Survey teams, wreck historians and film crews who work from small boats need to see, film and inspect things deeper than a diver can go. They want a tethered underwater inspection ROV that two people can launch by hand. The pilot needs a view ahead and one astern, and the main camera must give calm pictures. The vehicle must move ahead, sideways, up and down, and turn on the spot. It rests on the bottom or on deck without harm.

A small marine workshop builds it to order, one customer at a time, about five a year. It is a premium product: clear pictures and easy repair matter more than price. The workshop can't pay for moulds or dies, and one fitter assembles each vehicle with hand tools.

Customers already own 300 m reels of 6 mm two-wire tether, which must be used. Their tools have a foot with two M5 screws 24 mm apart.

| Need | Target or limit |
|---|---|
| Depth, sea water | 300 m |
| Work on one charge | 3 h |
| Size without tether, lamps aimed any way | 1100 x 550 x 350 mm |
| Mass in air | 28 kg at most |
| Balance, sea or fresh water | neutral to slightly light |
| Tool | 1 kg in air |
| Snatch on the tether | 500 N |
| Main camera | 50° up and down; horizon held through 40° of roll either way |
| Trim while climbing or diving | within 10° of level |
| Light | 2,000 lm; aimed by hand 25° each way |
| Surroundings | −2 to 40 °C, salt water |
| Safety | drives stop when the link is lost, and by a switch outside |

## Design

**What 300 m and a small boat ask for**

At 300 m the pressure is 1025 × 9.81 × 300 = 3.0 MPa. On a 160 mm tube that is an end load of 61 kN. A snatch of 500 N is about twice the vehicle's weight. Everything else follows from keeping the dry volume small and the parts outside it flooded.

Power could come down the tether. If each wire has 0.5 mm² of copper, the 600 m loop has 21 Ω. Even 140 W at 48 V needs 2.9 A, which would lose 61 V. So the energy travels on board. A 14.8 V, 30 Ah pack holds 444 Wh, or 3.2 h at a mean of 140 W.

**One round hull**

A box packs boards well, but a flat side 160 mm wide, held to 150 MPa, needs 160 × √(0.5 × 3.0/150) = 16 mm of aluminium. A 160 mm tube in 6061-T6 is 6 mm thick at its thinnest sealed section, the O-ring grooves apart, and sees 42 MPa of hoop stress there. As an endless tube it buckles at 2E/(1−ν²) × (6/154)³ = 9 MPa, three times the load. With a 4 mm wall the same sum gives 2.6 MPa, so only the ends would save it.

Boring 600 mm deep to an O-ring fit is hard in a small shop. I turn three sections instead and join them with spigots. Each spigot has two O-rings of 3.5 mm cord in 2.8 mm of depth, a 20% squeeze. Shoulders carry the end load; set screws retain and clock the sections. The rear cap is a third spigot, held by six M5 screws.

**Seeing 50° up and down**

Through a flat window, light from water can't arrive from more than about 48° off its axis, so the target is impossible. I use a bought acrylic dome of 82 mm radius and 8 mm wall: pR/2t = 15 MPa. Both camera axes cross at the dome's centre, so the camera turns about the point from which the dome looks the same in every direction.

The tilting mass is about 0.18 kg. If it sits 5 mm off balance, it needs 0.18 × 9.81 × 0.005 = 0.009 N m. The roll axis also carries the yoke and tilt motor, about 0.32 kg, and needs 0.016 N m. The gimbal motors give 0.2 N m lasting on each axis, directly and without gears, so there is no backlash in the picture. Each motor has two bearings, and a 625 bearing carries the cradle's far side. Pegs in slots stop the axes 5° beyond their working ±60° and ±45°. A pilot camera rides on the same cradle, and a third looks astern through a glass window in the rear cap.

**Six thrusters, four of them toed**

A cross thruster for sideways travel would have to sit where the hull is. Four level thrusters near the corners do surge, sway and turn together. Toed by 45° they give at most 4 × 50 × cos 45° = 141 N each way. Travel ahead matters most, so I toe them by 25°: up to 181 N ahead and 85 N sideways, less what is lost on the two that run in reverse. Two more lift and dive.

Each is a bought flooded unit without a shaft seal. For 50 N through 3,330 mm² of propeller area, the ideal power is 96 W. At 60% efficiency and 3,500 rpm that takes 0.44 N m. The motor gives 0.5 N m at peak and 0.35 N m lasting, so full thrust is for bursts.

**A frame that takes the knocks**

The frame is 16 mm tube in 316 stainless: a welded top ring, a tail hoop and two skids. The tether hangs from a lug on the rear bar. Taken as a beam over its 248 mm straight, the bar sees 500 × 248/4 = 31 N m. Tube of 1 mm wall alone would reach 186 MPa, close to the yield of annealed 316. A second tube inside, 160 mm long, brings the middle down to 99 MPa. The lug's pin stands 28 mm above the bar's axis, so a level pull clears the tail.

Two yokes clamp to the top ring, and rubber-lined steel bands hold the hull to them. Thruster clamps on straight tube have a 4 mm dowel against turning; those at the skids' rear knees are held by the bend itself. Behind the dowel hole in each side rail lies a doubler of 2 mm wall, 70 mm long, slid in and spot-welded before the rail is bent.

**Floating level with changing loads**

Foam sits high and steel low. The floats hold about 5.0 litres of closed-cell foam at some 250 kg/m³, which lifts 38 N. Four trim weights of 0.27 kg lie on the cross bar between the skids. They come off when a 1 kg tool goes on the keel. For fresh water, two trim weights and both tail weights come off.

**Made five a year**

Hull parts and lamp bodies are turned, and plates are cut flat by laser. Each skid bends in one plane. Clamps, yokes and tray discs are printed in PA12, which allows curved tube seats and trapped nuts without tooling. Floats are routed or sawn. Thrusters, penetrators, cameras, battery and most boards are bought.

**Current, heat and cables**

Six thrusters at 24 A draw 144 A, behind a 150 A fuse, a solid-state cut-off and a 30 A fuse for each controller. A sealed switch on the rear cap works the cut-off. The speed controllers stand on an aluminium deck, whose flange is screwed to a 6 mm plate clamped in the rear cap, so heat goes through metal to the water.

Fourteen M10 ports sit in the rear cap. Outer cables run aft along the hull's shoulders in printed combs, and loop into plugs with bends of at least 3.2 cable diameters.

**Building and opening it**

The frame is welded first. The hull is joined and pressure-tested empty. The tray is built on the rear cap, slid in and checked by vacuum. Then the hull is banded to the frame. The skids follow with the four level thrusters already on them, then the keel, the vertical pair, lamps and floats. For service, the fitter unplugs the cables and undoes six screws. The cap's radius is 86 mm and the tail float's underside is 91 mm above the hull's axis, so cap and tray draw straight out.

**Check against the brief**

*Met.*
- Size: 966 x 426 x 305 mm, and about 480 mm wide with both lamps swung out (limit 1100 x 550 x 350).
- Mass: 22.5 kg by a first estimate from the outer shape; the sum of its parts, on which the balance rests, is 24.5 kg, against 28 kg.
- Main camera: ±60° of tilt and ±45° of roll, for 50° and 40°.
- Lamp aim: ±30°, for 25°.
- Switch outside: on the rear cap's neck; turned off, it cuts the supply to every drive.
- Tool: two M5 threads in the keel, 24 mm apart, carry its 1 kg.
- Tether: the 6 mm tether fits its grip and plug.
- Volume: no part needs a mould or die of its own.

*To be tested.*
- Depth: the hull sums hold, but the ports weaken the cap's end wall and its neck, 4 mm thick at their flats. The stress there must be worked out, and every hull is tested above 30 bar. The main switch and vent plug must be ordered with a depth rating.
- Three hours: the margin is 6%, and cold water will cost some of it. The pack must grow if it gives under 420 Wh at −2 °C.
- Balance: an estimated 1.5 N light in the sea, and 1.3 N in fresh water. A dense tool, which sits ahead of the weights it replaces, may leave the nose about 6° down.
- Balance in fresh water with a dense tool on: the vehicle displaces about 24 litres, so fresh water lifts 24 × 0.025 × 9.81 = 5.9 N less. No trim weights are left to take off then, and it would end up about 3 N heavy. So a 0.5 litre block of the floats' foam must come in the box, to be tied to such a tool close to its foot; it isn't in the model yet. It lifts 0.5 × 0.75 × 9.81 = 3.7 N, which leaves the vehicle slightly light.
- Trim while climbing or diving: the vertical pair stands about 17 mm behind the centre of mass and, by estimate, 20 mm ahead of the middle of the drag. The righting moment is 5.1 N m at most. From rest, 40 N pitches the vehicle by asin(40 × 0.017/5.1) = 8°, and in a steady dive by asin(40 × 0.020/5.1) = 9°. With the pair 50 mm farther forward, 40 N would pitch it by 15° from rest, and only some 13 N would keep a steady dive within 10°. Full thrust, 100 N, would still give 23°. So the autopilot must hold the pair to 40 N, and ease it further before the pitch reaches 10°. The price is slower climbs and dives, at √0.4 = 63% of the speed that full thrust would give. With a dense tool on, only some 17 N is left for a dive.
- Rest: the skids keep all else 13 mm off flat ground, but a tool deeper than 38 mm touches first; buyers must give its height, and a deeper one needs taller skids.
- Light: an estimated 1,250 lm from each lamp.
- Temperature range, and the stop on a lost link.
- Salt water: a zinc anode is bonded to the hull; how long its 14 g lasts isn't worked out yet.
- Snatch: the lug and rear bar hold, the bar even at its drain holes: 3 × 250 × 39/166 = 176 MPa. The doubtful place is a 4.1 mm dowel hole in each side rail. If the frame were held rigidly there, I estimate that a plain rail would first yield at the hole's edge from about 275 N. The doubler behind the hole shares the bending by stiffness, 1,395 mm⁴ beside the rail's 1,331 mm⁴, and raises this to 275 × 2,726/1,331, or about 560 N. The plain rail past the doubler's ends must be worked out too, and the doubler lengthened if need be. A proof pull on the first frame must settle it.

*Not costed.* The price.

Still open: the lamps turn but don't tilt, so the ends of the camera's tilt get only spill from the floods. The buyer must say whether that is enough; if not, the clamps need a tilt joint.

design.py (build123d, millimetres) builds the pieces and their assembly, and ends with product, the parts list, where each made piece names the folder of its shop programs. Its other words: bodies: what moves as one, the first standing still; joins: how the copies of a body hold; joints: a tree, each at 0 in the pose drawn; holds_by: the pair that keeps a setting, or hand, or load; stops: copies that meet at the end of a range; cables: drawn only; order: each copy with the way it comes from, and how far; show: about six seconds of the product at work; slack: loose by nature, but captive; yearly: how many are made in a year; spec: the ratings, loads, sizes and flows of such a product; drives: what moves each axis; tools: tool points with their payload; balances: it walks, flies, swims or balances. Part 1 of 4:

FILE: design.py
"""Tethered camera ROV for 300 m: one pressure hull in a tube frame, six thrusters, a camera gimbal in a dome, two lamps.

x points forward, y to port, z up from the skids' undersides.
"""
from functools import cache
from math import acos, atan2, cos, degrees, hypot, radians, sin, sqrt, tan

from build123d import *


STARBOARD, PORT = SIDES = -1, 1
UP, DOWN, FORE, AFT = (0, 0, 1), (0, 0, -1), (1, 0, 0), (-1, 0, 0)
ON_BASE = (Align.CENTER, Align.CENTER, Align.MIN)

# Screws, nuts and dowels are stainless A4
CLEAR = {3: 3.4, 4: 4.5, 5: 5.5, 6: 6.6}
PITCH = {3: 0.5, 4: 0.7, 5: 0.8, 6: 1.0, 8: 1.25, 10: 1.5}
HEAD = {3: 5.5, 4: 7.0, 5: 8.5}
NUT = {4: (7, 3.2, 5), 5: (8, 4.7, 6.2), 6: (10, 5.2, 7)}  # across flats, hexagon's height, height with the nylon ring
SPLIT = 0.5  # each half of a clamp stands this far from the tube's axis
PIN_D, PIN_L, PIN_HOLE = 4, 24, 4.1  # dowels through the tube keep the thrusters' clamps from turning

# Top frame, tail hoop and skids
TUBE, RAIL_WALL, SKID_WALL, HOOP_WALL, DRAIN = 16, 1, 1.5, 1, 4  # walls and drain holes
RAIL_X, RAIL_Y, RAIL_Z, RAIL_R = 292, 199, 249, 75
DOUBLER_D, DOUBLER_WALL, DOUBLER_L = TUBE - 2 * RAIL_WALL, 1.5, 160  # linished until it slides into the rear cross bar
SIDE_DOUBLER_WALL, SIDE_DOUBLER_L = 2, 70  # as wide, behind the dowel holes in the side rails
CORNER_X, CORNER_Y = RAIL_X - RAIL_R, RAIL_Y - RAIL_R
HOOP_X, HOOP_Y, HOOP_R, HOOP_SHORT = -510, 110, 45, 3
POST_ANGLE, POST_INSET = 19, 0.5  # the uprights stand this far round the corners
POST_X = CORNER_X + (RAIL_R - POST_INSET) * sin(radians(POST_ANGLE))
POST_Y = CORNER_Y + (RAIL_R - POST_INSET) * cos(radians(POST_ANGLE))
SOCKET_D, SOCKET_BORE, SOCKET_TOP, SOCKET_FOOT, SOCKET_BOLT_Z, COPE_R = 20, 16.2, -4, -35, -26, 9
SKID_TOP, KNEE_FORE_Z, KNEE_AFT_Z, SLOPE_FORE, SLOPE_AFT, SKID_R, KNEE_R = RAIL_Z - TUBE / 2, 62, 142, 20, 60, 50, 70
SOLE_FORE = POST_X - (KNEE_FORE_Z - TUBE / 2) / tan(radians(SLOPE_FORE))
SOLE_AFT = -POST_X + (KNEE_AFT_Z - TUBE / 2) / tan(radians(SLOPE_AFT))
SKID_PATH = [(-POST_X, SKID_TOP), (-POST_X, KNEE_AFT_Z), (SOLE_AFT, TUBE / 2), (SOLE_FORE, TUBE / 2), (POST_X, KNEE_FORE_Z), (POST_X, SKID_TOP)]
SKID_RADII = [SKID_R, SKID_R, SKID_R, KNEE_R]

# Pressure hull
HULL_Z, HULL_R, BLACK_R, COLLAR_R, FLANGE_R, NECK_R = 143, 80, 83, 86, 93, 61
SEAT_X, BLACK_X, SEAM_X, CAP_X, STERN_X = 311, 143, -145, -296, -400
FLANGE_T, COLLAR_L, EDGE = 10, 26, 0.5
BORE_R, PIPE_R, NECK_BORE_R, END_WALL, PLATE_SEAT_R, PLATE_SEAT_DEPTH = 74, 73.5, 56, 12, 66.2, 13
SPIGOT_R, SPIGOT_L, CAP_SPIGOT_L, SOCKET_L, LEAD_IN = 73.95, 30, 21, 43, (0.8, 2.2)  # 148 H8/f7 once anodised, 20 degree lead-in
THROAT_R, THROAT_END, RAMP_L, FUNNEL_L, FUNNEL_R = 68, 10, 18, 12, (73.8, 73.3)  # a ramp on each side lifts the tray into a spigot's throat
SEAL_CORD, SEAL_ROOT_R, SEAL_W, SEAL_AT = 3.5, 71.2, 4.8, (6.4, 14.2)  # two O-rings, from the spigot's end
KEEP_AT, KEEP_D, KEEP_DEPTH, KEEP_ANGLES = 7, 5.3, 1.5, (-75, 20, 105)  # set screws in drilled seats, uneven so that the sections fit one way
MOUTH_L = 10.5  # the mid tube is bored wider so far, and the O-rings pass the set screws' holes untouched
CAP_SCREW_R, CAP_SCREWS, CAP_SCREW_START, JACKS, JACK_START = 80, 6, 15, 3, 105  # three of the cap's screws, in its jacking threads, push it off
CAP_PIN, CAP_PIN_ANGLE, HULL_PIN, HULL_PIN_X, HULL_PIN_IN = (5, 30), 45, (4, 12), 283, 4.5  # dowels clock the cap to the hull, and the hull to the bow yoke
PORT_R, PORTS, PORT_D = 50, 8, 10.2  # M10 penetrators, with a finger's room between them
NECK_PORTS_X, NECK_ANGLES, NECK_FLAT_R, NECK_FLAT_END, BACKING = (-378, -341), (90, 180, 0), 60, -331, (20, 8, 55)
ANODE_X, ANODE_D, ANODE_T = -394, 25, 4
BOND_D, BOND_DEPTH = 9.5, 0.2  # bare spot faces under the cap's screws lead the anode's current on to the hull
DOME_X, DOME_R, DOME_WALL, DOME_SCREW_R, DOME_SCREWS, RING_T = 351, 82, 8, 88, 6, 11
FACE_SEAL_R, FACE_SEAL_W, FACE_SEAL_DEPTH, FACE_SEAL_CORD = 83, 2.7, 1.5, 2  # outside the dome's wall, which bears on plain metal

# Bands, yokes and belly
BAND_X, BAND_W, BAND_T, BAND_R, BAND_BEND_R, BAND_FLAT = 250, 30, 1.5, 81.6, 2, 2
EAR_Y, EAR_END_Z, EAR_H, EAR_CORNER = 20, 101, 19, 3
EAR_PLATE_T, EAR_HOLE_Z = 4, EAR_END_Z - EAR_H / 2  # a plate backs each ear right up to its bend, and the bolt draws both solid
EAR, STERN_EAR = (EAR_Y, EAR_HOLE_Z), (EAR_PLATE_T / 2, 95)  # half the gap and the bolt's height; a third plate lies between the stern band's lower ears
LINER_T, LINER_ARC, LINER_RAIL, LINER_WINDOWS, LINER_WINDOW_ARC = 2, 136, 4, (-44, 0, 44), 41  # only its rails bear, so that a closed band carries 0.6 kN
CLAMP_L, CLAMP_W, CLAMP_PITCH, CLAMP_SEAT, CLAMP_GRIP, CAP_H = 30, 46, 35, 7, 13.5, 14
HANGER_X, HANGER_FOOT, YOKE_LIP = (-26, 7), -48, 8.5
BOW_YOKE = dict(beam=120, depth=20, hanger=66, caps=87, seat=BLACK_R, relief=(19, 8))
STERN_YOKE = dict(beam=48, depth=12, hanger=28, caps=33, seat=COLLAR_R, relief=(23, 14))
FLOAT_SCREW_X, FLOAT_PILOT = 241, (3.4, 13)
FLOAT_EAR_ROOT, FLOAT_EAR, FLOAT_EAR_W = (273, 111), (248, 128), 18  # an ear at each end of the bow yoke holds a bow float's inner corner down
KEEL_TOP, KEEL_X, KEEL_W, PLATE_T = 43, (106, 288), 36, 5
SADDLE_X, SADDLE_SCREWS_X = (211, 288), (222, 277)
BAR_X, BAR_Y, BAR_T = (138, 200), 182, 4
JAW_X, JAW_SPAN, JAW_W, JAW_R, JAW_SCREWS_Y = 160, (-22, 18), 40, 10.5, (19, 32)
JAW_BACK = 11.5  # the upper jaw's finger keeps its full height so far inboard, just short of the cross bar and its pad
JAW_Z = TUBE / 2 + (JAW_X - SOLE_FORE) * tan(radians(SLOPE_FORE))
PAD_L, PAD_W, PAD_PITCH = 36, 27, JAW_SCREWS_Y[1] - JAW_SCREWS_Y[0]
BALLAST_X, BALLAST_W, BALLAST_SCREWS_X, BALLAST_PLATES = (106, 158), 48, (114, 131), 2
KNOB_X, KNOB_D, KNOB_H, KNOB_NECK_D, KNOB_NECK_H = 190, 30, 13, 15, 10
TOOL_X, TOOL_PITCH = 250, 24  # two M5 threads in the keel take a tool
TRIM_W, TRIM_Y, TRIM_PITCH = 54, (26, 152), 76  # trim weights lie flat on both faces of the cross bar
TAIL_WEIGHT_W, TAIL_WEIGHTS, TAIL_WEIGHT_AT = 32, 2, CLAMP_W + 1  # ahead of the hoop and within the tail float, above the rear cap's way out

# Thrusters: a flooded brushless unit, four M3 on a 19 mm square
DUCT_R, DUCT_IN, DUCT_OUT, DUCT_BORE_R, PROP_R, HUB_R = 50, 25, -20, 39.5, 38.2, 20
NOSE_BASE, NOSE_TIP, TAIL_TIP, LEAD_Z, PROP_PITCH = 41, 74, -42, 45, 85
NOSE_SCREW_R, NOSE_WELL_Z, SCALLOP_D, SCALLOP_DEPTH = 14.5, 52, 12, 1.6
FOOT_R, FOOT_PITCH, FOOT_T, CLAMP_FOOT = 51, 19, 7, 15
TOE, BOW_THRUSTER_Z, LIFT_THRUSTER_X, STERN_THRUSTER = 25, 141, -14, (-180, 135, 147)  # the vertical pair stands between the centre of mass and the middle of the drag
KNEE_SCREWS, KNEE_EAR_R, KNEE_LOBE = ((15, 17), (-4, -27)), 7.5, (3, -6, 16)

# Floats
FLOAT_TOP, FLOAT_LIP, FLOAT_OVER, FLOAT_GAP, FLOAT_EDGE, FLOAT_CORNER = 265, 8, 6, 1, 3, 85
BOW_FLOAT_X, BOW_FLOAT_Y, BOW_FLOAT_Z = (62, 258), 118, 245
STERN_FLOAT_X, STERN_FLOAT_Y, DEEP_FLOAT_Z = -70, 117, 234
LONG_FLOAT_X, LONG_FLOAT_W, LONG_FLOAT_Z = 256, 110, (217, 254)
NOTCHES, NOTCH_TOP = ((-154, -132), (168, LONG_FLOAT_X)), 224
CHANNEL_W, CHANNEL_TOP = 78, 227  # room for the hull
TAIL_NOTCHES, WEIGHT_NOTCH = ((-320, 100), (-402, 26)), (-436, 36)  # for the yoke, the tether's plug and the weights: where each ends, and its width
CHAFE_T, CHAFE_INSET = 2, 2
CROWN_X, CROWN_Y, CROWN_H, CROWN_BEVEL = (65, 195), (72, 175), 40, (72, 24)  # foam on top of the bow floats stiffens the vehicle in pitch
TIE_W, TIE_T, TIE_HOLE, TIE_INSET = 4.6, 1.2, 7, 18
BOW_TIES_X, STERN_TIE_X = (125, 212), -116
CORNER_TIE_ANGLE, TAIL_TIES_Y = 186, 70

CLIP_X, CLIP_W, CLIP_R, CLIP_ANGLES, CLIP_PINCH, CLIP_THROAT = (-182, -80, 95), 14, (80.3, 92), (28, 57), 0.3, 0.8  # each seat is 0.3 under its cable
TIE_BAR_T, TIE_BAR_L, TIE_ROOM = 4, 12, 2.5
LAMP_TIE, STERN_TIE_ANGLE, STERN_ARM_L = (304, 108), 45, 44

# Tether: a braided grip, a shackle and a lug hang it on the rear cross bar; places are from the shackle's pin
TETHER_D = 6
TETHER_LUG_W, TETHER_LUG_Z, TETHER_LUG_FOOT, TETHER_LUG_HOLE = 22, 28, 3, 8  # high enough for a level pull to clear the tail
SHACKLE_D, SHACKLE_JAW, SHACKLE_EYE, SHACKLE_BOW_R, SHACKLE_BOW_Z = 6, 12, 13, 12, 18
GRIP_SLOPE, GRIP_SPAN, GRIP_D, GRIP_CORD, GRIP_EYE_R, GRIP_EYE_Y = 10, (85, 215), 8.4, 3, 9.5, 4.6
SLACK_LEAD, SLACK_RISE, SLACK_R, SLACK_Z = 16, 2, 38, 269

# Lamps and windows; heights are from the lamp's back
LAMP_ANGLE, LAMP_PIVOT, LAMP_INNER_SCREW, LAMP_DROP, LAMP_SWING = 40, 20, -14, 8, 30
LAMP_JAW_R, LAMP_NOSE_R, LAMP_JAW_TOP, LAMP_JAW_FOOT, LAMP_JAW_RISE, STRAP_T, STRAP_W = 11, 16, 12, -23, 22, 2, 14
STEM_D, STEM_L, STEM_FLAT, STEM_PIVOT, STEM_ROOT = 16, 26, 10, 18, 2
BARREL_D, BARREL_PITCH, BEZEL_D, BEZEL_Z, BEZEL_MOUTH, BEZEL_BLEND = 46, 1.5, 55, (19, 45), (36, 50), (3, 6)
RELIEF_Z, THREAD_END, BARREL_NOSE_D, GLAND_D, GLAND_H, GLASS_Z = (19, 22), 30, 43.4, 37.4, 1.6, 34
GLASS_D, GLASS_T, GASKET_T, ROOM_D, ROOM_Z, BEZEL_BORE = 44, 6, 1, 33, 28, 44.4
LAMP_CABLE, LAMP_WELL_D, LAMP_LEAD_Z, LED_R, LEDS, LAMP_BOARD_D, BOARD_T = 4, 7, 10, 10.5, 6, 32.4, 1.6
STERN_BOSS, STERN_BOSS_D, STERN_RING_D, STERN_FLANGE, STERN_SCREW_R, STERN_SCREWS, STERN_THREAD = 21, 44.2, 50, (66, 5), 29, 6, 6.5  # the stern window's ring
ENTRY_R, ENTRY_FLAT_D, ENTRY_HEX, ENTRY_SHANK, ENTRY_L, ENTRY_SEAL = 21.5, 16, (13, 4), 8, 18, (8, 1.5)  # M8 cable gland
CUP_R = 2.7, 5.1  # of a reflector cup, on the board and at its mouth

# Tray
TRAY_X, HEAT_T, HEAT_R, HEAT_BAR = CAP_X + CAP_SPIGOT_L - PLATE_SEAT_DEPTH, 6, 66, (-22, 16)
DISC_X, DISC_T, DISC_R, DISC_LEAD, WINDOW_R, WINDOW_W = (-99, 146, 285), 5, THROAT_R - 0.3, (0.7, 2), 54, 84
ROD_R, ROD_ANGLES, ROD_HOLE, ROD_L, ROD_IN, SPACER_D, SPACER_WALL = 60, (30, 150, 210, 330), 5.3, 600, 10, 8, 1
DECK_X = TRAY_X + HEAT_T
SPACER_X = [DECK_X, DISC_X[0] + DISC_T, DISC_X[1] + DISC_T]
REAR_SPACER, LONG_SPACER, SHORT_SPACER = (end - start for start, end in zip(SPACER_X, DISC_X))
DECK_TOP, DECK_T, DECK_W, DECK_END, DECK_FLANGE, DECK_BEND_R, DECK_SCREW = 11, 3, 96, 275, -20, 3, (35, -11)
REAR_DECK_W, REAR_DECK_END = 108, -104
MINUS_RISER_X, MINUS_Y, RISER_X, PLUS_RISER_Y, LAMP_RISER_Y, FRONT_SLOT_X, FRONT_SLOT_Y, FRONT_SLOT = -263.5, 35, -117.5, -25, 33, 182, 36, (20, 14)
GROMMET, SMALL_GROMMET, GROMMET_BARB = (18, 13, 2), (10, 7.5, 1.2), 0.8  # hole, bore, lip
GROMMET_HOLES, SMALL_GROMMET_HOLE = [(RISER_X, PLUS_RISER_Y), (RISER_X, LAMP_RISER_Y)], (MINUS_RISER_X, MINUS_Y)
BATTERY_X, BATTERY, BATTERY_CORNER, CRADLE_WALL, CRADLE_SCREWS, PAD_T = 26, (230, 68, 60), 9, 2.4, (152, 81), 3
ESC_X, ESC, ESC_PITCH, ESC_EARS, ESCS_IN_ROW = -238, (17, 32, 10), 17.5, 40, 6
PHASE_PLUG_L, PHASE_PLUG_Z, PHASE_PLUG_R = 24, 4.7, 3  # three-cornered; its axis lies so far above the controller
BLOCK_X, CUTOFF_X, FUSE_X, FUSE_Y, CONNECTOR_X, DESICCANT_X, POLE_Y, STUD_Y, BATTERY_LEAD_Z = -162, -49, -180, -32, -202, 165, 12, 14, -24
BLOCK, CUTOFF, FUSE, CONNECTOR, CONNECTOR_PLUG_L, CONNECTOR_Y, UNIT_EAR = (60, 84, 26), (58, 45, 26), (68, 26, 15), (24, 44, 41), 30, MINUS_Y - POLE_Y, 3
WAYS_Y, WAYS_Z, BLADE_FUSE_X, CONTROL_X, MIDI_PITCH = range(-35, 26, 10), (15, 5), -12, 21, 30  # the block's seven ways, and the heights of their plus and minus terminals
UNITS = {  # side of the deck, x, y, size, pitch of its two screws
    "block": (1, BLOCK_X, 0, BLOCK, 92), "cutoff": (1, CUTOFF_X, 0, CUTOFF, 53), "fuse": (-1, FUSE_X, FUSE_Y, FUSE, 34), "connector": (-1, CONNECTOR_X, CONNECTOR_Y, CONNECTOR, 52)}
STUDS = {  # M5: the unit, the place on it, and the way that its lug points
    "fuse in": ("fuse", (-MIDI_PITCH / 2, 0), AFT), "fuse out": ("fuse", (MIDI_PITCH / 2, 0), FORE), "cutoff in": ("cutoff", (-21, -STUD_Y), AFT), "cutoff out": ("cutoff", (-21, STUD_Y), AFT),
    "plus": ("block", (23, STUD_Y), FORE), "minus": ("block", (0, MINUS_Y), AFT)}
STUD_L, LUG_PALM, LUG_BARREL_D, LUG_REACH = 8.5, (11, 1.5), 8, 25  # crimp lugs for 16 mm2
STANDOFF_L, STANDOFF_D, INSERT = 8, 4.2, (5, 6)
PROBE_W, PROBE_T, PROBE_PATH = 8, 0.5, ((0, 18), (0, 12.5), (20, 0.15), (24, 0.15), (30, 3))  # from the plate's face, and above the hull's floor
BOARDS = {  # x, side of the deck, size, hole pattern
    "service": (90, 1, (88, 72), (80, 64)), "computer": (186, 1, (85, 56), (58, 49)),
    "tether": (14, 1, (46, 65), (38, 56)), "gimbal": (222, -1, (50, 50), (43, 43))}
SERVICE_PLUGS = {  # from the service board's centre
    "battery": (-37, 0), "starboard lamp": (-19, 30), "port lamp": (8, 30), "stern leak": (17, 30), "mid leak": (24.5, 30), "bow leak": (32, 30),
    "tether": (-26, -30), "gimbal": (24, -30), "computer": (38, -14), "signals": (38, 6)}

# Cables; bends are in diameters, lanes in degrees from the hull's top
CABLE_BEND, THRUSTER_CABLE, LANES, LANE_R = 3.2, 6.3, (37, 41.5, 47, 52.5), (83.6, 90)
LANE_CABLES, LAMP_SLEEVE_X = (LAMP_CABLE, *[THRUSTER_CABLE] * 3), (208, 230)
LAMP_LOOP_X, THRUSTER_LOOP_X, SIDE_Y, LAMP_PADS = -472, -464, 35, 3.7
TETHER_RUN, TETHER_SLEEVE = [(-1034, 0, 590), (-823, 0, 475)], [(-631, 0, 370), (-598, 0, 351)]  # the last 0.6 of its 300 m

# Camera gimbal; places are from the dome's centre
ROLL, TILT, OVERRUN = 45, 60, 5
MOTOR_D, MOTOR_L, MOTOR_BASE_R, MOTOR_FACE_R = 42, 22, 14, 10
YOKE_BACK = DISC_X[2] + DISC_T + MOTOR_L - DOME_X
YOKE_T, YOKE_H, ARM_Y, ARM_T, ARM_R = 6, 34, -27, 6, 20
CAMERA_W, CAMERA_X, LENS_D, LENS_L, CRADLE_Y, CRADLE_T, CRADLE_L = 38, (-17, 21), 24, 7, 25.5, 6, 28
HOOD_W, CAMERA_SEAM_X, CAMERA_SEAM = 32, 15, 0.6
ROLL_PEG_R, TILT_PEG_R, PEG_D, LOOM_Z, LOOM_WINDOW, ROLL_LEAD_Y = 38, 14, 5, 42, (28, 24), 34  # the window passes a USB plug
LOOM = (3, 2.4, 2.4, 1.6)  # tied side by side at the window's sill: film camera, pilot camera, tilt motor and its encoder
PILOT, PILOT_X, PILOT_Z, PILOT_SCREW_Y, PILOT_TAB_T = (20, 20, 15), 8, 29.5, 6, 5  # the pilot camera rides on top of the film camera


def at(point, z=UP, x=None):
    return Location(Plane(origin=point, x_dir=x, z_dir=z))


def polar(r, angle):
    return r * cos(radians(angle)), r * sin(radians(angle))


def circle_of(r, count, start=0):
    return [polar(r, start + k * 360 / count) for k in range(count)]


def corners_of(length, width):
    return [(i * length / 2, j * width / 2) for i in SIDES for j in SIDES]


def block(x, y, z, mode=Mode.ADD):
    """A box between two values on each axis."""
    with Locations((sum(x) / 2, sum(y) / 2, sum(z) / 2)):
        Box(*(abs(b - a) for a, b in (x, y, z)), mode=mode)


def post(d, z, where=((0, 0),), mode=Mode.ADD):
    """Upright cylinders between two heights."""
    with Locations(*[(x, y, min(z)) for x, y in where]):
        Cylinder(d / 2, abs(z[1] - z[0]), align=ON_BASE, mode=mode)


def drill(spots, d, depth):
    """Holes that go down from each spot, against its z."""
    with Locations(*[spot * Pos(0, 0, -depth) for spot in spots]):
        Cylinder(d / 2, depth, align=ON_BASE, mode=Mode.SUBTRACT)


def tap(spots, d, thread):
    """Blind threads, drilled three pitches deeper."""
    drill(spots, d, thread)
    drill(spots, d - PITCH[d], thread + 3 * PITCH[d])


def hexagon(flats, height, z=0):
    with BuildSketch(Plane.XY.offset(z)) as outline:
        RegularPolygon(flats / 2, 6, major_radius=False)
    return Solid.extrude(outline.sketch.face().moved(Pos(0, 0, z - outline.sketch.face().center().Z)), (0, 0, height))


def nut_of(screw, grip):
    return screw * Pos(0, 0, -grip) * Rot(180, 0, 0)


def bolt_through(screws, grip, sunk=True):
    """For M4 screws: clearance holes, room for the heads, and pockets that trap the nuts."""
    drill(screws, CLEAR[4], grip)
    if sunk:
        drill([screw * Pos(0, 0, 20) for screw in screws], HEAD[4] + 0.8, 20)
    with Locations(*[nut_of(screw, grip) for screw in screws]):
        add(hexagon(NUT[4][0] + 0.3, 20), mode=Mode.SUBTRACT)


def section(points):
    """A half section of (radius, height) points, to revolve about z."""
    with BuildSketch(Plane.XZ) as half:
        Polygon(*points, align=None)
    return half.sketch


def ring(outer, inner, plane=Plane.XY):
    with BuildSketch(plane) as wall:
        Circle(outer / 2)
        Circle(inner / 2, mode=Mode.SUBTRACT)
    return wall.sketch


def tie_bar(place, width):
    """A bar with a waist for a tie, on two feet; the cables lie along z on its face, which looks along y."""
    with Locations(place):
        block((-width / 2, width / 2), (-TIE_BAR_T, 0), (-TIE_BAR_L / 2, TIE_BAR_L / 2))
        for s in SIDES:
            block((-width / 2 - TIE_ROOM, width / 2 + TIE_ROOM), (-TIE_BAR_T - TIE_ROOM, 0), (s * TIE_BAR_L / 4, s * TIE_BAR_L / 2))


def mirrored(piece):
    with BuildPart() as part:
        add(piece.mirror(Plane.XZ))
    return part.part


# ---------------------------------------------------------------- frame

RAIL_PATH = [(-RAIL_X, 0), (-RAIL_X, -RAIL_Y), (RAIL_X, -RAIL_Y), (RAIL_X, 0)]
HOOP_PATH = [(-RAIL_X - HOOP_SHORT, -HOOP_Y), (HOOP_X, -HOOP_Y), (HOOP_X, HOOP_Y), (-RAIL_X - HOOP_SHORT, HOOP_Y)]
RAIL_DRAIN_AT, HOOP_DRAIN_AT = 85, 60  # from the tube's start
SKID_DRAIN = at((SOLE_AFT + SKID_R + TUBE, 0, 0), DOWN)
RAIL_PIN = at((LIFT_THRUSTER_X, -RAIL_Y - TUBE / 2, 0), (0, -1, 0))


def make_top_rail():
    """Half of the top frame; the two are butt-welded on the centre line. A doubler backs the dowel's hole: it is slid in and held by TIG spots before the tube is bent, and drilled with it."""
    with BuildPart() as part:
        with BuildLine() as path:
            FilletPolyline(*RAIL_PATH, radius=RAIL_R)
        sweep(ring(TUBE, TUBE - 2 * RAIL_WALL, Plane(RAIL_PATH[0], z_dir=(0, -1, 0))), path.wire())
        extrude(ring(TUBE - RAIL_WALL, DOUBLER_D - 2 * SIDE_DOUBLER_WALL, Plane((LIFT_THRUSTER_X, -RAIL_Y, 0), z_dir=FORE)), SIDE_DOUBLER_L / 2, both=True)  # drawn into the rail's wall, as one piece with it
        post(DRAIN, (-TUBE, TUBE), [(-RAIL_X, -RAIL_DRAIN_AT)], Mode.SUBTRACT)
        drill([RAIL_PIN], PIN_HOLE, TUBE)
    return part.part


def make_rail_doubler():
    """Backs the rear butt weld, which fuses into it, and shares the tether's pull."""
    with BuildPart() as part:
        extrude(ring(DOUBLER_D, DOUBLER_D - 2 * DOUBLER_WALL), DOUBLER_L)
    return part.part


def make_tail_hoop():
    with BuildPart() as part:
        with BuildLine() as path:
            FilletPolyline(*HOOP_PATH, radius=HOOP_R)
        sweep(ring(TUBE, TUBE - 2 * HOOP_WALL, Plane(HOOP_PATH[0], z_dir=AFT)), path.wire())
        drill([at((-RAIL_X, RAIL_Y, 0), (0, 1, 0))], TUBE + 0.1, 2 * RAIL_Y)  # coped to the rear bar
        post(DRAIN, (-TUBE, TUBE), [(HOOP_PATH[0][0] - HOOP_DRAIN_AT, -HOOP_Y)], Mode.SUBTRACT)
    return part.part


def make_tether_lug():
    """Welded on top of the rear cross bar, over its doubler; z lies along the bar, y points up."""
    with BuildPart() as part:
        with BuildSketch():
            with Locations((0, TETHER_LUG_FOOT)):
                Rectangle(TETHER_LUG_W, TETHER_LUG_Z - TETHER_LUG_FOOT, align=(Align.CENTER, Align.MIN))
            Circle(TUBE / 2, mode=Mode.SUBTRACT)
            with Locations((0, TETHER_LUG_Z)):
                Circle(TETHER_LUG_W / 2)
                Circle(TETHER_LUG_HOLE / 2, mode=Mode.SUBTRACT)
        extrude(amount=PLATE_T)
    return part.part


def make_rail_socket():
    with BuildPart() as part:
        post(SOCKET_D, (SOCKET_FOOT, SOCKET_TOP))
        post(SOCKET_BORE, (SOCKET_FOOT, SOCKET_TOP), mode=Mode.SUBTRACT)
        chamfer(part.edges().filter_by(GeomType.CIRCLE).group_by(Axis.Z)[0], EDGE)
        drill([at((SOCKET_D, 0, COPE_R - TUBE / 2), FORE)], 2 * COPE_R, 2 * SOCKET_D)
        drill([at((SOCKET_D, 0, SOCKET_BOLT_Z), FORE)], CLEAR[5], SOCKET_D)
    return part.part


@cache
def skid_line():
    with BuildLine(Plane.XZ) as path:
        FilletPolyline(*SKID_PATH, radius=SKID_RADII)
    return path.wire()


def skid_pin(side):
    """Where a bow thruster's dowel enters the front upright."""
    return at((POST_X, 0, BOW_THRUSTER_Z), (sin(radians(TOE)), side * cos(radians(TOE)), 0)) * Pos(0, 0, TUBE / 2)


def make_starboard_skid():
    with BuildPart() as part:
        sweep(ring(TUBE, TUBE - 2 * SKID_WALL, Plane((-POST_X, 0, SKID_TOP))), skid_line())
        drill([skid_pin(STARBOARD)], PIN_HOLE, TUBE)
        drill([SKID_DRAIN], DRAIN, TUBE / 2)
    return part.part


def make_port_skid():
    return mirrored(make_starboard_skid())


# ---------------------------------------------------------------- hull; the sections, the rear cap, the dome and its ring have the hull's axis as z, pointing forward

def sealing_face(shoulder, way, length):
    """A spigot's outline from its shoulder over its two grooves."""
    points = [(SPIGOT_R, 0)]
    for z in (length - z for z in SEAL_AT[::-1]):
        points += [(SPIGOT_R, z - SEAL_W / 2), (SEAL_ROOT_R, z - SEAL_W / 2), (SEAL_ROOT_R, z + SEAL_W / 2), (SPIGOT_R, z + SEAL_W / 2)]
    return [(r, shoulder + way * z) for r, z in points]


def funnel(shoulder, way):
    """From a spigot's end over its thin lip, up a ramp into its throat, and down another into the bore."""
    tip = SPIGOT_L + FUNNEL_L
    points = [(SPIGOT_R, SPIGOT_L), *[(r, tip) for r in FUNNEL_R], (THROAT_R, tip - RAMP_L), (THROAT_R, -THROAT_END), (BORE_R, -THROAT_END - RAMP_L)]
    return [(r, shoulder + way * z) for r, z in points]


def radial(r, angle, z):
    """A place that looks outward from the hull's axis."""
    return at((*polar(r, angle), z), (*polar(1, angle), 0), UP)


def keep_seats(shoulder, way):
    return [radial(SPIGOT_R, angle, shoulder + way * KEEP_AT) for angle in KEEP_ANGLES]


def drill_seats(spots):
    """The set screws' tips bear on the cones that the drill's 118 degree point leaves."""
    point = KEEP_D / 2 / tan(radians(59))
    drill(spots, KEEP_D, KEEP_DEPTH)
    with Locations(*[spot * Pos(0, 0, -KEEP_DEPTH - point) for spot in spots]):
        Cone(0, KEEP_D / 2, point, align=ON_BASE, mode=Mode.SUBTRACT)


HULL_PIN_SPOT = radial(BLACK_R, 90, HULL_PIN_X - BLACK_X)


def front_section_outline():
    seat, band = SEAT_X - BLACK_X, BAND_X - BLACK_X
    low, high = band - BAND_W / 2 - 1, band + BAND_W / 2 + 1
    return [(BORE_R, seat - EDGE), (BORE_R + EDGE, seat), (FLANGE_R - EDGE, seat), (FLANGE_R, seat - EDGE),
            (FLANGE_R, seat - FLANGE_T + EDGE), (FLANGE_R - EDGE, seat - FLANGE_T), (BLACK_R, seat - FLANGE_T), (BLACK_R, high), (HULL_R, high), (HULL_R, low), (BLACK_R, low),
            (BLACK_R, 1), (BLACK_R - 1, 0), *sealing_face(0, -1, SPIGOT_L), *funnel(0, -1)]


def make_front_hull_section():
    seat = SEAT_X - BLACK_X
    with BuildPart() as part:
        revolve(section(front_section_outline()), Axis.Z)
        extrude(ring(2 * FACE_SEAL_R + FACE_SEAL_W, 2 * FACE_SEAL_R - FACE_SEAL_W, Plane.XY.offset(seat)), -FACE_SEAL_DEPTH, mode=Mode.SUBTRACT)
        post(3, (seat - FLANGE_T, seat), circle_of(DOME_SCREW_R, DOME_SCREWS), Mode.SUBTRACT)
        drill_seats(keep_seats(0, -1))
        drill([HULL_PIN_SPOT], HULL_PIN[0], HULL_PIN_IN)
    return part.part


def mid_tube_outline():
    length, (lead_r, lead_l) = BLACK_X - SEAM_X, LEAD_IN
    end = [(HULL_R, EDGE), (HULL_R - EDGE, 0), (BORE_R + lead_r, 0), (BORE_R + lead_r, MOUTH_L), (BORE_R, MOUTH_L + lead_l), (BORE_R, SOCKET_L), (PIPE_R, SOCKET_L + 1)]
    return end + [(r, length - z) for r, z in end[::-1]]


KEEP_SPOTS = [radial(HULL_R, angle, z) for z in (KEEP_AT, BLACK_X - SEAM_X - KEEP_AT) for angle in KEEP_ANGLES]


def make_mid_hull_tube():
    with BuildPart() as part:
        revolve(section(mid_tube_outline()), Axis.Z)
        drill(KEEP_SPOTS, 5, HULL_R - PIPE_R)
    return part.part


def rear_section_outline():
    seam, (lead_r, lead_l) = SEAM_X - CAP_X, LEAD_IN
    return [(BORE_R, lead_l), (BORE_R + lead_r, 0), (COLLAR_R - EDGE, 0), (COLLAR_R, EDGE), (COLLAR_R, COLLAR_L - 1), (COLLAR_R - 1, COLLAR_L),
            (HULL_R, COLLAR_L), (HULL_R, seam - EDGE), (HULL_R - EDGE, seam), *sealing_face(seam, 1, SPIGOT_L), *funnel(seam, 1)]


CAP_THREAD, ROD_THREAD, ANODE_THREAD, STERN_CAMERA_R, STERN_CAMERA_THREAD, STERN_CAMERA_BACK = 21.5, 12, 10, 20, 6, 23
CAP_HOLES, JACK_HOLES, CAP_PIN_HOLE = circle_of(CAP_SCREW_R, CAP_SCREWS, CAP_SCREW_START), circle_of(CAP_SCREW_R, JACKS, JACK_START), polar(CAP_SCREW_R, CAP_PIN_ANGLE)
ROD_HOLES = [polar(ROD_R, a) for a in ROD_ANGLES]
PORT_HOLES = circle_of(PORT_R, PORTS, 90 + 180 / PORTS)
NECK_SPOTS = [radial(NECK_FLAT_R, angle, x - CAP_X) for angle in NECK_ANGLES for x in NECK_PORTS_X]
NECK_FLATS = [*[(angle, NECK_FLAT_END) for angle in NECK_ANGLES], (270, ANODE_X + ANODE_D / 2 + EDGE)]  # angle, and where it ends
ANODE_SPOT = radial(NECK_FLAT_R, 270, ANODE_X - CAP_X)
STERN_CAMERA_HOLES = circle_of(STERN_CAMERA_R, 2)
ROD_SPOTS = [at((*p, TRAY_X - CAP_X)) for p in ROD_HOLES]
STERN_CAMERA_SPOTS = [at((*p, STERN_X - CAP_X + END_WALL)) for p in STERN_CAMERA_HOLES]
STERN_RING_HOLES = circle_of(STERN_SCREW_R, STERN_SCREWS, 90)
STERN_RING_SPOTS = [at((*p, STERN_X - CAP_X), DOWN) for p in STERN_RING_HOLES]


def make_rear_hull_section():
    with BuildPart() as part:
        revolve(section(rear_section_outline()), Axis.Z)
        tap([at((*p, 0), DOWN) for p in CAP_HOLES], 5, CAP_THREAD)
        post(CAP_PIN[0] + 0.2, (0, CAP_THREAD), [CAP_PIN_HOLE], Mode.SUBTRACT)
        drill_seats(keep_seats(SEAM_X - CAP_X, 1))
    return part.part


def window_seat(r):
    """The step for a window's O-ring, and the land that its glass bears on."""
    gland = GLASS_Z - GLAND_H
    return [(r, gland), (GLAND_D / 2, gland), (GLAND_D / 2, GLASS_Z), (ROOM_D / 2, GLASS_Z)]


def rear_cap_outline():
    end, seat, tip, (lead_r, lead_l) = STERN_X - CAP_X, TRAY_X - CAP_X, CAP_SPIGOT_L, LEAD_IN
    boss = [(STERN_BOSS_D / 2, STERN_BOSS), (STERN_BOSS_D / 2, GLASS_Z - GLAND_H - EDGE), *window_seat(STERN_BOSS_D / 2 - EDGE)]
    return [(ROOM_D / 2, end + END_WALL), (NECK_BORE_R, end + END_WALL), (NECK_BORE_R, seat), (PLATE_SEAT_R, seat), (PLATE_SEAT_R, tip - 1), (PLATE_SEAT_R + 1, tip),
            (SPIGOT_R - lead_r, tip), (SPIGOT_R, tip - lead_l), *sealing_face(0, 1, tip)[::-1],
            (COLLAR_R - EDGE, 0), (COLLAR_R, -EDGE), (COLLAR_R, 1 - FLANGE_T), (COLLAR_R - 1, -FLANGE_T), (NECK_R + 2, -FLANGE_T), (NECK_R, -FLANGE_T - 2),
            (NECK_R, end + 2), (NECK_R - 2, end), *[(r, end + STERN_BOSS - z) for r, z in boss]]


def make_rear_cap():
    end = STERN_X - CAP_X
    with BuildPart() as part:
        revolve(section(rear_cap_outline()), Axis.Z)
        for angle, x in NECK_FLATS:
            with Locations(Rot(0, 0, angle) * Pos(NECK_FLAT_R, 0, end)):
                Box(NECK_R, NECK_R, x - STERN_X, align=(Align.MIN, Align.CENTER, Align.MIN), mode=Mode.SUBTRACT)
        for d, holes in ((CLEAR[5], CAP_HOLES), (5, JACK_HOLES), (CAP_PIN[0], [CAP_PIN_HOLE])):
            post(d, (-FLANGE_T, 0), holes, Mode.SUBTRACT)
        post(BOND_D, (-FLANGE_T, BOND_DEPTH - FLANGE_T), CAP_HOLES, Mode.SUBTRACT)
        post(10, (end, end + END_WALL), PORT_HOLES, Mode.SUBTRACT)
        drill(NECK_SPOTS, PORT_D, NECK_R - NECK_BORE_R)
        tap(ROD_SPOTS, 5, ROD_THREAD)
        tap(STERN_CAMERA_SPOTS, 3, STERN_CAMERA_THREAD)
        tap(STERN_RING_SPOTS, 3, STERN_THREAD)
        tap([ANODE_SPOT], 4, ANODE_THREAD)
    return part.part


WINDOW_LIP = GLASS_Z + GLASS_T + 0.8 * GASKET_T


def stern_ring_outline():
    flange, shoulder, top = STERN_FLANGE[0] / 2, STERN_BOSS + STERN_FLANGE[1], BEZEL_Z[1]
    r, bore, mouth = STERN_RING_D / 2, BEZEL_BORE / 2, BEZEL_MOUTH[0] / 2
    return [(r - 1, top), (r, top - 1), (r, shoulder), (flange - EDGE, shoulder), (flange, shoulder - EDGE), (flange, STERN_BOSS + EDGE), (flange - EDGE, STERN_BOSS),
            (bore + EDGE, STERN_BOSS), (bore, STERN_BOSS + EDGE), (bore, WINDOW_LIP), (mouth, WINDOW_LIP), (mouth, top - 2), (mouth + 2, top)]


def make_stern_window_ring():
    """Bolted down solid on the cap's face, it holds the glass on its seat with the gasket and the O-ring each squeezed by 20%."""
    with BuildPart() as part:
        revolve(section(stern_ring_outline()), Axis.Z)
        post(CLEAR[3], (STERN_BOSS, STERN_BOSS + STERN_FLANGE[1]), STERN_RING_HOLES, Mode.SUBTRACT)
    return part.part


BACKING_SPOTS = [at((x - sum(NECK_PORTS_X) / 2, 0, 0)) for x in NECK_PORTS_X]


def make_backing_bar():
    """The nut of two fittings in the cap's neck; each keeps it from turning while the other is tightened from outside."""
    width, thickness, length = BACKING
    with BuildPart() as part:
        block((-length / 2, length / 2), (-width / 2, width / 2), (-thickness, 0))
        drill(BACKING_SPOTS, 10, thickness)
    return part.part


def make_dome():
    centre = DOME_X - SEAT_X
    with BuildPart() as part:
        with BuildSketch(Plane.XZ):
            with BuildLine():
                inner = DOME_R - DOME_WALL
                Polyline((inner, centre), (inner, 0), (FLANGE_R, 0), (FLANGE_R, FLANGE_T), (DOME_R, FLANGE_T), (DOME_R, centre))
                CenterArc((0, centre), DOME_R, 0, 90)
                CenterArc((0, centre), inner, 0, 90)
                Line((0, centre + inner), (0, centre + DOME_R))
            make_face()
        revolve(axis=Axis.Z)
        post(CLEAR[3] + 0.6, (0, FLANGE_T), circle_of(DOME_SCREW_R, DOME_SCREWS), Mode.SUBTRACT)
    return part.part


def dome_ring_outline():
    inner = DOME_R + 0.3
    return [(inner, EDGE), (inner + EDGE, 0), (FLANGE_R - EDGE, 0), (FLANGE_R, EDGE), (FLANGE_R, RING_T - 2), (FLANGE_R - 2, RING_T), (inner + EDGE, RING_T), (inner, RING_T - EDGE)]


def make_dome_ring():
    with BuildPart() as part:
        revolve(section(dome_ring_outline()), Axis.Z)
        post(CLEAR[3], (0, RING_T), circle_of(DOME_SCREW_R, DOME_SCREWS), Mode.SUBTRACT)
    return part.part


FITTING_HEX, FITTING_GROOVE, FITTING_SHANK, FITTING_SEAL = (16, 8), 1.15, 20, (11, 1.5)  # M10 bulkhead fittings
SLEEVE_D, SLEEVE_L, PLUG_L = 15, 26, 40  # a plug's locking sleeve and its whole length


def make_fitting(d, length):
    """An M10 bulkhead fitting with an O-ring groove under its hexagon; z points out of the hull."""
    with BuildPart() as part:
        add(hexagon(*FITTING_HEX))
        post(d, (FITTING_HEX[1], length))
        chamfer(part.edges().sort_by(Axis.Z)[-1], 1)
        post(10, (-FITTING_SHANK, 0))
        extrude(ring(FITTING_SEAL[0] + 4, FITTING_SEAL[0]), FITTING_GROOVE, mode=Mode.SUBTRACT)
    return part.part


def make_penetrator(cable_d):
    """A bulkhead socket with its plug locked on; unplugged, the outer cables let cap and tray come out."""
    with BuildPart() as part:
        add(make_fitting(SLEEVE_D, SLEEVE_L))
        with Locations((0, 0, SLEEVE_L)):
            Cone(SLEEVE_D / 2 - 1.5, cable_d / 2 + 1, PLUG_L - SLEEVE_L, align=ON_BASE)
    return part.part


# ---------------------------------------------------------------- bands, yokes and belly

def band_arc(ear_y):
    """The angle that a half band wraps from its middle to an ear."""
    reach = BAND_R + BAND_T + BAND_BEND_R
    return degrees(acos((ear_y + BAND_T + BAND_BEND_R) / hypot(reach, BAND_FLAT)) - atan2(BAND_FLAT, reach))


def half_band(lower_ear):
    """z along the hull, x outboard, y up."""
    ears, mid, lower_arc = ((-1, *lower_ear), (1, *EAR)), BAND_R + BAND_T / 2, band_arc(lower_ear[0])
    with BuildPart() as part:
        with BuildSketch():
            with BuildLine():
                wrap = CenterArc((0, 0), mid, -lower_arc, lower_arc + band_arc(EAR_Y))
                for end, (s, ear_y, hole_z) in enumerate(ears):
                    flat = PolarLine(wrap @ end, BAND_FLAT, s * (band_arc(ear_y) + 90))
                    bend = JernArc(flat @ 1, flat % 1, BAND_BEND_R + BAND_T / 2, -s * band_arc(ear_y))
                    Line(bend @ 1, (ear_y + BAND_T / 2, s * (hole_z + EAR_H / 2)))
            trace(line_width=BAND_T)
        extrude(amount=BAND_W / 2, both=True)
        tips = part.edges().filter_by(Axis.X).group_by(Axis.Y)
        fillet(tips[0] + tips[-1], EAR_CORNER)
        drill([at((ear_y + BAND_T, s * hole_z, 0), FORE) for s, ear_y, hole_z in ears], CLEAR[6], BAND_T)
    return part.part


def make_half_band():
    return half_band(EAR)


def make_stern_half_band():
    return half_band(STERN_EAR)


def make_ear_plate():
    return plate((-BAND_W / 2, BAND_W / 2), EAR_H, EAR_PLATE_T, EAR_CORNER, [(0, 0, CLEAR[6])])


def make_band_liner():
    """A ladder of rubber between band and hull, squeezed by 20%."""
    windows = [(middle, LINER_WINDOW_ARC, BAND_W - 2 * LINER_RAIL, Mode.SUBTRACT) for middle in LINER_WINDOWS]
    with BuildPart() as part:
        for middle, arc, width, mode in ((0, LINER_ARC, BAND_W, Mode.ADD), *windows):
            with BuildSketch(Plane.XZ.rotated((0, 0, middle - arc / 2))):
                with Locations((BAND_R - LINER_T / 2, 0)):
                    Rectangle(LINER_T, width)
            revolve(axis=Axis.Z, revolution_arc=arc, mode=mode)
    return part.part


def cap_screws(y=0):
    return [at((s * CLAMP_PITCH / 2, y, CLAMP_SEAT), UP, (0, 1, 0)) for s in SIDES]


def tube_way(length):
    """Room for a frame tube along y."""
    drill([at((0, length / 2, 0), (0, 1, 0))], TUBE, length)


def pin_way():
    """Blind holes for the dowel that crosses the tube."""
    post(PIN_D + 0.3, (-PIN_L / 2 - 0.4, PIN_L / 2 + 0.4), mode=Mode.SUBTRACT)


def hull_way(r, z):
    """Room for the hull, whose axis lies along x at height z."""
    drill([at((RAIL_X, 0, z), FORE)], 2 * r, 2 * RAIL_X)


def make_yoke(beam, depth, hanger, caps, seat, relief):
    """Hangs the hull from a cross bar of the top frame; x points away from the vehicle's middle."""
    axis, band, top = HULL_Z - RAIL_Z, BAND_X - RAIL_X, HULL_Z + EAR_END_Z - RAIL_Z
    with BuildPart() as part:
        block((-CLAMP_W / 2, CLAMP_W / 2), (-beam, beam), (-depth, -SPLIT))
        fillet(part.edges().filter_by(Axis.Z), 4)
        block((YOKE_LIP, CLAMP_W), (CLAMP_L / 2 - caps, caps - CLAMP_L / 2), (-depth, 0), Mode.SUBTRACT)
        block(HANGER_X, (-hanger, hanger), (HANGER_FOOT, top))
        block((band - BAND_W / 2, HANGER_X[0]), (-EAR_Y, EAR_Y), (HANGER_FOOT, top))
        hull_way(seat, axis)
        tube_way(2 * beam)
        drill([at((0, relief[1] / 2, 0), (0, 1, 0))], *relief)  # room for the welds
        bolt_through([spot for s in SIDES for spot in cap_screws(s * caps)], CLAMP_GRIP)
        drill([at((band, EAR_Y, axis + EAR_HOLE_Z), (0, 1, 0))], CLEAR[6], 2 * EAR_Y)
        drill([at((FLOAT_SCREW_X - RAIL_X, 0, top))], *FLOAT_PILOT)
    return part.part


FLOAT_EARS = [(FLOAT_EAR[0] - RAIL_X, s * FLOAT_EAR[1]) for s in SIDES]
LAMP_TIES = [at((LAMP_TIE[0] - RAIL_X, s * LAMP_TIE[1], -BOW_YOKE["depth"] - TIE_ROOM - TIE_BAR_T), (0, 1, 0), FORE) for s in SIDES]
STERN_TIES = [Pos(0, 0, HULL_Z - RAIL_Z) * Rot(s * STERN_TIE_ANGLE, 0, 0) * at((0, 0, LANE_R[1] + THRUSTER_CABLE / 2), (s, 0, 0), (0, -s, 0)) for s in SIDES]

def make_bow_yoke():
    under, top = -BOW_YOKE["depth"], BOW_FLOAT_Z - RAIL_Z
    with BuildPart() as part:
        add(make_yoke(**BOW_YOKE))
        with BuildSketch(Plane.XY.offset(under)):
            for s, tip in zip(SIDES, FLOAT_EARS):
                SlotCenterPoint((Vector(FLOAT_EAR_ROOT[0] - RAIL_X, s * FLOAT_EAR_ROOT[1]) + tip) / 2, tip, FLOAT_EAR_W)
        extrude(amount=top - under)
        drill([at((*tip, top)) for tip in FLOAT_EARS], *FLOAT_PILOT)
        for place in LAMP_TIES:
            tie_bar(place, LAMP_CABLE)
        drill([at((HULL_PIN_X - RAIL_X, 0, HULL_Z + BLACK_R - HULL_PIN_IN - RAIL_Z), DOWN)], HULL_PIN[0] + 0.3, HULL_PIN[1] + 1)
    return part.part


def make_stern_yoke():
    """Its two arms hold the outer cables off the rear cap's flange."""
    with BuildPart() as part:
        add(make_yoke(**STERN_YOKE))
        for place in STERN_TIES:
            tie_bar(place, sum(LANE_CABLES))
        with Locations(*STERN_TIES):
            block((-STERN_ARM_L, -sum(LANE_CABLES) / 2 - TIE_ROOM), (-TIE_BAR_T - TIE_ROOM, 0), (-TIE_BAR_L / 2, TIE_BAR_L / 2))
        tube_way(2 * STERN_YOKE["beam"])
    return part.part


def make_yoke_cap():
    with BuildPart() as part:
        block((-CLAMP_W / 2, CLAMP_W / 2), (-CLAMP_L / 2, CLAMP_L / 2), (SPLIT, CAP_H))
        fillet(part.edges().filter_by(Axis.Z) + part.edges().group_by(Axis.Z)[-1], 1.5)
        tube_way(CLAMP_L)
        bolt_through(cap_screws(), CLAMP_GRIP)
    return part.part


TAIL_SCREWS, TAIL_GRIP = [at((s * CLAMP_PITCH / 2, 0, CAP_H + CHAFE_T), UP, (0, 1, 0)) for s in SIDES], 23
WEIGHT_SCREWS, WEIGHT_GRIP = [at((TAIL_WEIGHT_AT + s * CLAMP_PITCH / 2, 0, SPLIT - TAIL_WEIGHTS * PLATE_T), DOWN, (0, 1, 0)) for s in SIDES], TAIL_WEIGHTS * PLATE_T + 3


def make_tail_clamp():
    """Under the hoop, flush with the tail float."""
    with BuildPart() as part:
        block((-CLAMP_W / 2, CLAMP_W / 2), (-CLAMP_L / 2, CLAMP_L / 2), (DEEP_FLOAT_Z - RAIL_Z, -SPLIT))
        fillet(part.edges().filter_by(Axis.Z) + part.edges().group_by(Axis.Z)[0], 1.5)
        tube_way(CLAMP_L)
        bolt_through(TAIL_SCREWS, TAIL_GRIP, sunk=False)
    return part.part


def make_tail_cap():
    """On the hoop, under the chafe plate; the tail weights hang from its tongue."""
    with BuildPart() as part:
        block((-CLAMP_W / 2, TAIL_WEIGHT_AT + CLAMP_W / 2), (-CLAMP_L / 2, CLAMP_L / 2), (SPLIT, CAP_H))
        fillet(part.edges().filter_by(Axis.Z), 7)
        tube_way(CLAMP_L)
        drill(TAIL_SCREWS, CLEAR[4], TAIL_GRIP)
        bolt_through(WEIGHT_SCREWS, WEIGHT_GRIP, sunk=False)
    return part.part


KEEL_SCREWS, KEEL_GRIP = [at((x, 0, KEEL_TOP - PLATE_T), DOWN) for x in SADDLE_SCREWS_X], 13
TOOL_HOLES = [(TOOL_X + s * TOOL_PITCH / 2, 0) for s in SIDES]


def make_keel_saddle():
    """Between the front band's lower ears; it carries the keel. Its origin lies on the floor under the vehicle's middle."""
    with BuildPart() as part:
        block(SADDLE_X, (-EAR_Y, EAR_Y), (KEEL_TOP, HULL_Z))
        fillet(part.edges().filter_by(Axis.Z), 2)
        hull_way(BLACK_R, HULL_Z)
        drill([at((BAND_X, EAR_Y, HULL_Z - EAR_HOLE_Z), (0, 1, 0))], CLEAR[6], 2 * EAR_Y)
        bolt_through(KEEL_SCREWS, KEEL_GRIP)
        post(CLEAR[5], (KEEL_TOP, KEEL_TOP + 6), TOOL_HOLES, Mode.SUBTRACT)  # room for the tips of a tool's screws
    return part.part


def plate(x, width, thickness, corner, holes):
    """A flat plate with round corners; holes are (x, y, diameter)."""
    with BuildPart() as part:
        with BuildSketch():
            with Locations((sum(x) / 2, 0)):
                RectangleRounded(x[1] - x[0], width, corner)
            for hole_x, hole_y, d in holes:
                with Locations((hole_x, hole_y)):
                    Circle(d / 2, mode=Mode.SUBTRACT)
        extrude(amount=thickness)
    return part.part


BALLAST_HOLES = [(x, 0, CLEAR[4]) for x in BALLAST_SCREWS_X]
KEEL_THREADS = [(x, 0, 4) for x in BALLAST_SCREWS_X] + [(*p, 5) for p in TOOL_HOLES]
TRIM_PLACES = [(sum(BAR_X) / 2, s * sum(TRIM_Y) / 2) for s in SIDES]
TRIM_HOLES = [(x, y + s * TRIM_PITCH / 2) for x, y in TRIM_PLACES for s in SIDES]


def make_keel(tapped=True):
    return plate(KEEL_X, KEEL_W, PLATE_T, 4, KEEL_THREADS * tapped + [(KNOB_X, 0, CLEAR[6])] + [(x, 0, CLEAR[4]) for x in SADDLE_SCREWS_X])


def make_cross_bar():
    screws = TRIM_HOLES + [(JAW_X, s * (POST_Y - y)) for s in SIDES for y in JAW_SCREWS_Y]
    return plate(BAR_X, 2 * BAR_Y, BAR_T, 3, [(KNOB_X, 0, CLEAR[6])] + [(*p, CLEAR[4]) for p in screws])


def make_trim_weight():
    return plate((-TRIM_W / 2, TRIM_W / 2), TRIM_Y[1] - TRIM_Y[0], PLATE_T, 3, [(0, s * TRIM_PITCH / 2, CLEAR[4]) for s in SIDES])


def make_tail_weight():
    """Screwed under the tail cap, these set the trim fore and aft."""
    return plate((-CLAMP_W / 2, CLAMP_W / 2), TAIL_WEIGHT_W, PLATE_T, 3, [(s * CLAMP_PITCH / 2, 0, CLEAR[4]) for s in SIDES])


def make_clamp_pad():
    return plate((-PAD_L / 2, PAD_L / 2), PAD_W, PLATE_T, 3, [(0, s * PAD_PITCH / 2, CLEAR[4]) for s in SIDES])


def make_ballast_plate():
    return plate(BALLAST_X, BALLAST_W, PLATE_T, 3, BALLAST_HOLES)


def make_ballast_pad():
    return plate(BALLAST_X, BALLAST_W, PLATE_T, 3, BALLAST_HOLES)


def keel_knob_outline():
    r, neck, top = KNOB_D / 2, KNOB_NECK_D / 2, KNOB_H + KNOB_NECK_H
    return [(3, 0), (r - 1.5, 0), (r, 1.5), (r, KNOB_H - 1.5), (r - 1.5, KNOB_H), (neck, KNOB_H), (neck, top - EDGE), (neck - EDGE, top), (3, top)]


def make_keel_knob():
    """A knurled M6 nut that clamps the keel to the cross bar."""
    with BuildPart() as part:
        revolve(section(keel_knob_outline()), Axis.Z)
    return part.part


JAW_SCREWS, JAW_GRIP = [at((0, y, KEEL_TOP + BAR_T + PLATE_T - JAW_Z)) for y in JAW_SCREWS_Y], 25
JAW_SLANT = Plane(origin=(0, 0, 0), x_dir=(cos(radians(SLOPE_FORE)), 0, sin(radians(SLOPE_FORE))), z_dir=(-sin(radians(SLOPE_FORE)), 0, cos(radians(SLOPE_FORE))))


def make_skid_jaw(upper):
    """Half of the clamp on a starboard skid's slope; its origin lies on the tube's axis."""
    reach, back = 2 * JAW_W, JAW_BACK if upper else JAW_W
    with BuildPart() as part:
        with Locations(JAW_SLANT):
            Cylinder(JAW_R, reach, rotation=(0, 90, 0))
        if upper:
            block(JAW_SPAN, (TUBE / 2, JAW_W), (-JAW_W, KEEL_TOP - JAW_Z))
        with Locations(JAW_SLANT * Pos(0, back / 2, 0)):
            Box(reach, back, 2 * JAW_R)
        split(bisect_by=JAW_SLANT.offset(SPLIT if upper else -SPLIT), keep=Keep.TOP if upper else Keep.BOTTOM)
        if not upper:
            with Locations(JAW_SLANT * Pos(0, JAW_W - 1.5, 0)):
                Box(reach, 3, 2 * SPLIT)  # heel
        block(JAW_SPAN, (-3, JAW_W), (-JAW_W, JAW_W), Mode.INTERSECT)
        with Locations(JAW_SLANT):
            Cylinder(TUBE / 2, reach, rotation=(0, 90, 0), mode=Mode.SUBTRACT)
        bolt_through(JAW_SCREWS, JAW_GRIP, sunk=False)
    return part.part


def make_starboard_upper_skid_jaw():
    return make_skid_jaw(True)


def make_port_upper_skid_jaw():
    return mirrored(make_skid_jaw(True))


def make_starboard_lower_skid_jaw():
    return make_skid_jaw(False)


def make_port_lower_skid_jaw():
    return mirrored(make_skid_jaw(False))


SHACKLE_W = SHACKLE_JAW + 2 * SHACKLE_D + 1
SHACKLE_PIN = at((0, -SHACKLE_W / 2, 0), (0, -1, 0), UP)
GRIP_EYE_Z = SHACKLE_BOW_Z + sqrt((SHACKLE_BOW_R - (SHACKLE_D + GRIP_CORD) / 2) ** 2 - GRIP_EYE_Y ** 2) + GRIP_EYE_R
GRIP_EYES = [Pos(0, s * GRIP_EYE_Y, GRIP_EYE_Z) for s in SIDES]


def make_tether_shackle():
    """A bow shackle; its pin lies along y, and z points along the pull."""
    leg, neck = (SHACKLE_JAW + SHACKLE_D) / 2, SHACKLE_D
    flare = degrees(acos((leg + neck) / (SHACKLE_BOW_R + neck)))
    with BuildPart() as part:
        with BuildLine() as path:
            run = Line((leg, 0), (leg, SHACKLE_BOW_Z - polar(SHACKLE_BOW_R + neck, flare)[1]))
            for r, angle in ((neck, -flare), (SHACKLE_BOW_R, 180 + 2 * flare), (neck, -flare)):
                run = JernArc(run @ 1, run % 1, r, angle)
            Line(run @ 1, (-leg, 0))
        with BuildSketch(Plane((0, leg, 0))):
            Circle(SHACKLE_D / 2)
        sweep(path=Plane.YZ * path.wire())
        with Locations(*[at((0, s * leg, 0), (0, 1, 0)) for s in SIDES]):
            Cylinder(SHACKLE_EYE / 2, SHACKLE_D + 1)
        drill([SHACKLE_PIN], SHACKLE_D, SHACKLE_W)
    return part.part


def make_shackle_pin():
    """Screwed into the far eye; a wire through the hole in its flat head locks it."""
    with BuildPart() as part:
        post(SHACKLE_D, (-SHACKLE_W, 0))
        chamfer(part.edges().sort_by(Axis.Z)[0], 0.6)
        post(SHACKLE_EYE - 2, (0, 2))
        block((-4.5, 4.5), (-1.5, 1.5), (2, 11))
        fillet(part.edges().filter_by(Axis.Y).group_by(Axis.Z)[-1], 4)
        drill([at((0, 1.5, 7), (0, 1, 0))], 3, 3)
    return part.part


def make_grip_eye():
    """One of the grip's two spliced eyes; it slips over an eye of the shackle onto the bow."""
    with BuildPart() as part:
        Torus(GRIP_EYE_R, GRIP_CORD / 2, rotation=(90, 0, 0))
    return part.part


def make_tether_grip():
    """A braided sock that closes on the tether as it is pulled, and its two strands; z points along the pull, y along the bar."""
    with BuildPart() as part:
        post(GRIP_CORD, (GRIP_EYE_Z + GRIP_EYE_R + GRIP_CORD / 2, GRIP_SPAN[0] + 10), [(0, s * GRIP_EYE_Y) for s in SIDES])
        post(GRIP_D, GRIP_SPAN)
        post(TETHER_D, GRIP_SPAN, mode=Mode.SUBTRACT)
    return part.part


# ---------------------------------------------------------------- thrusters; z points to the nose, x to the foot

FOOT_HOLES = [at((FOOT_R, y, z), FORE) for y, z in corners_of(FOOT_PITCH, FOOT_PITCH)]
DUCT_SCREWS = [Rot(0, 0, 90 * k) * at((DUCT_R - 0.3, 0, 19), FORE) for k in range(4)]
NOSE_WELLS = circle_of(NOSE_SCREW_R, 2, 90)
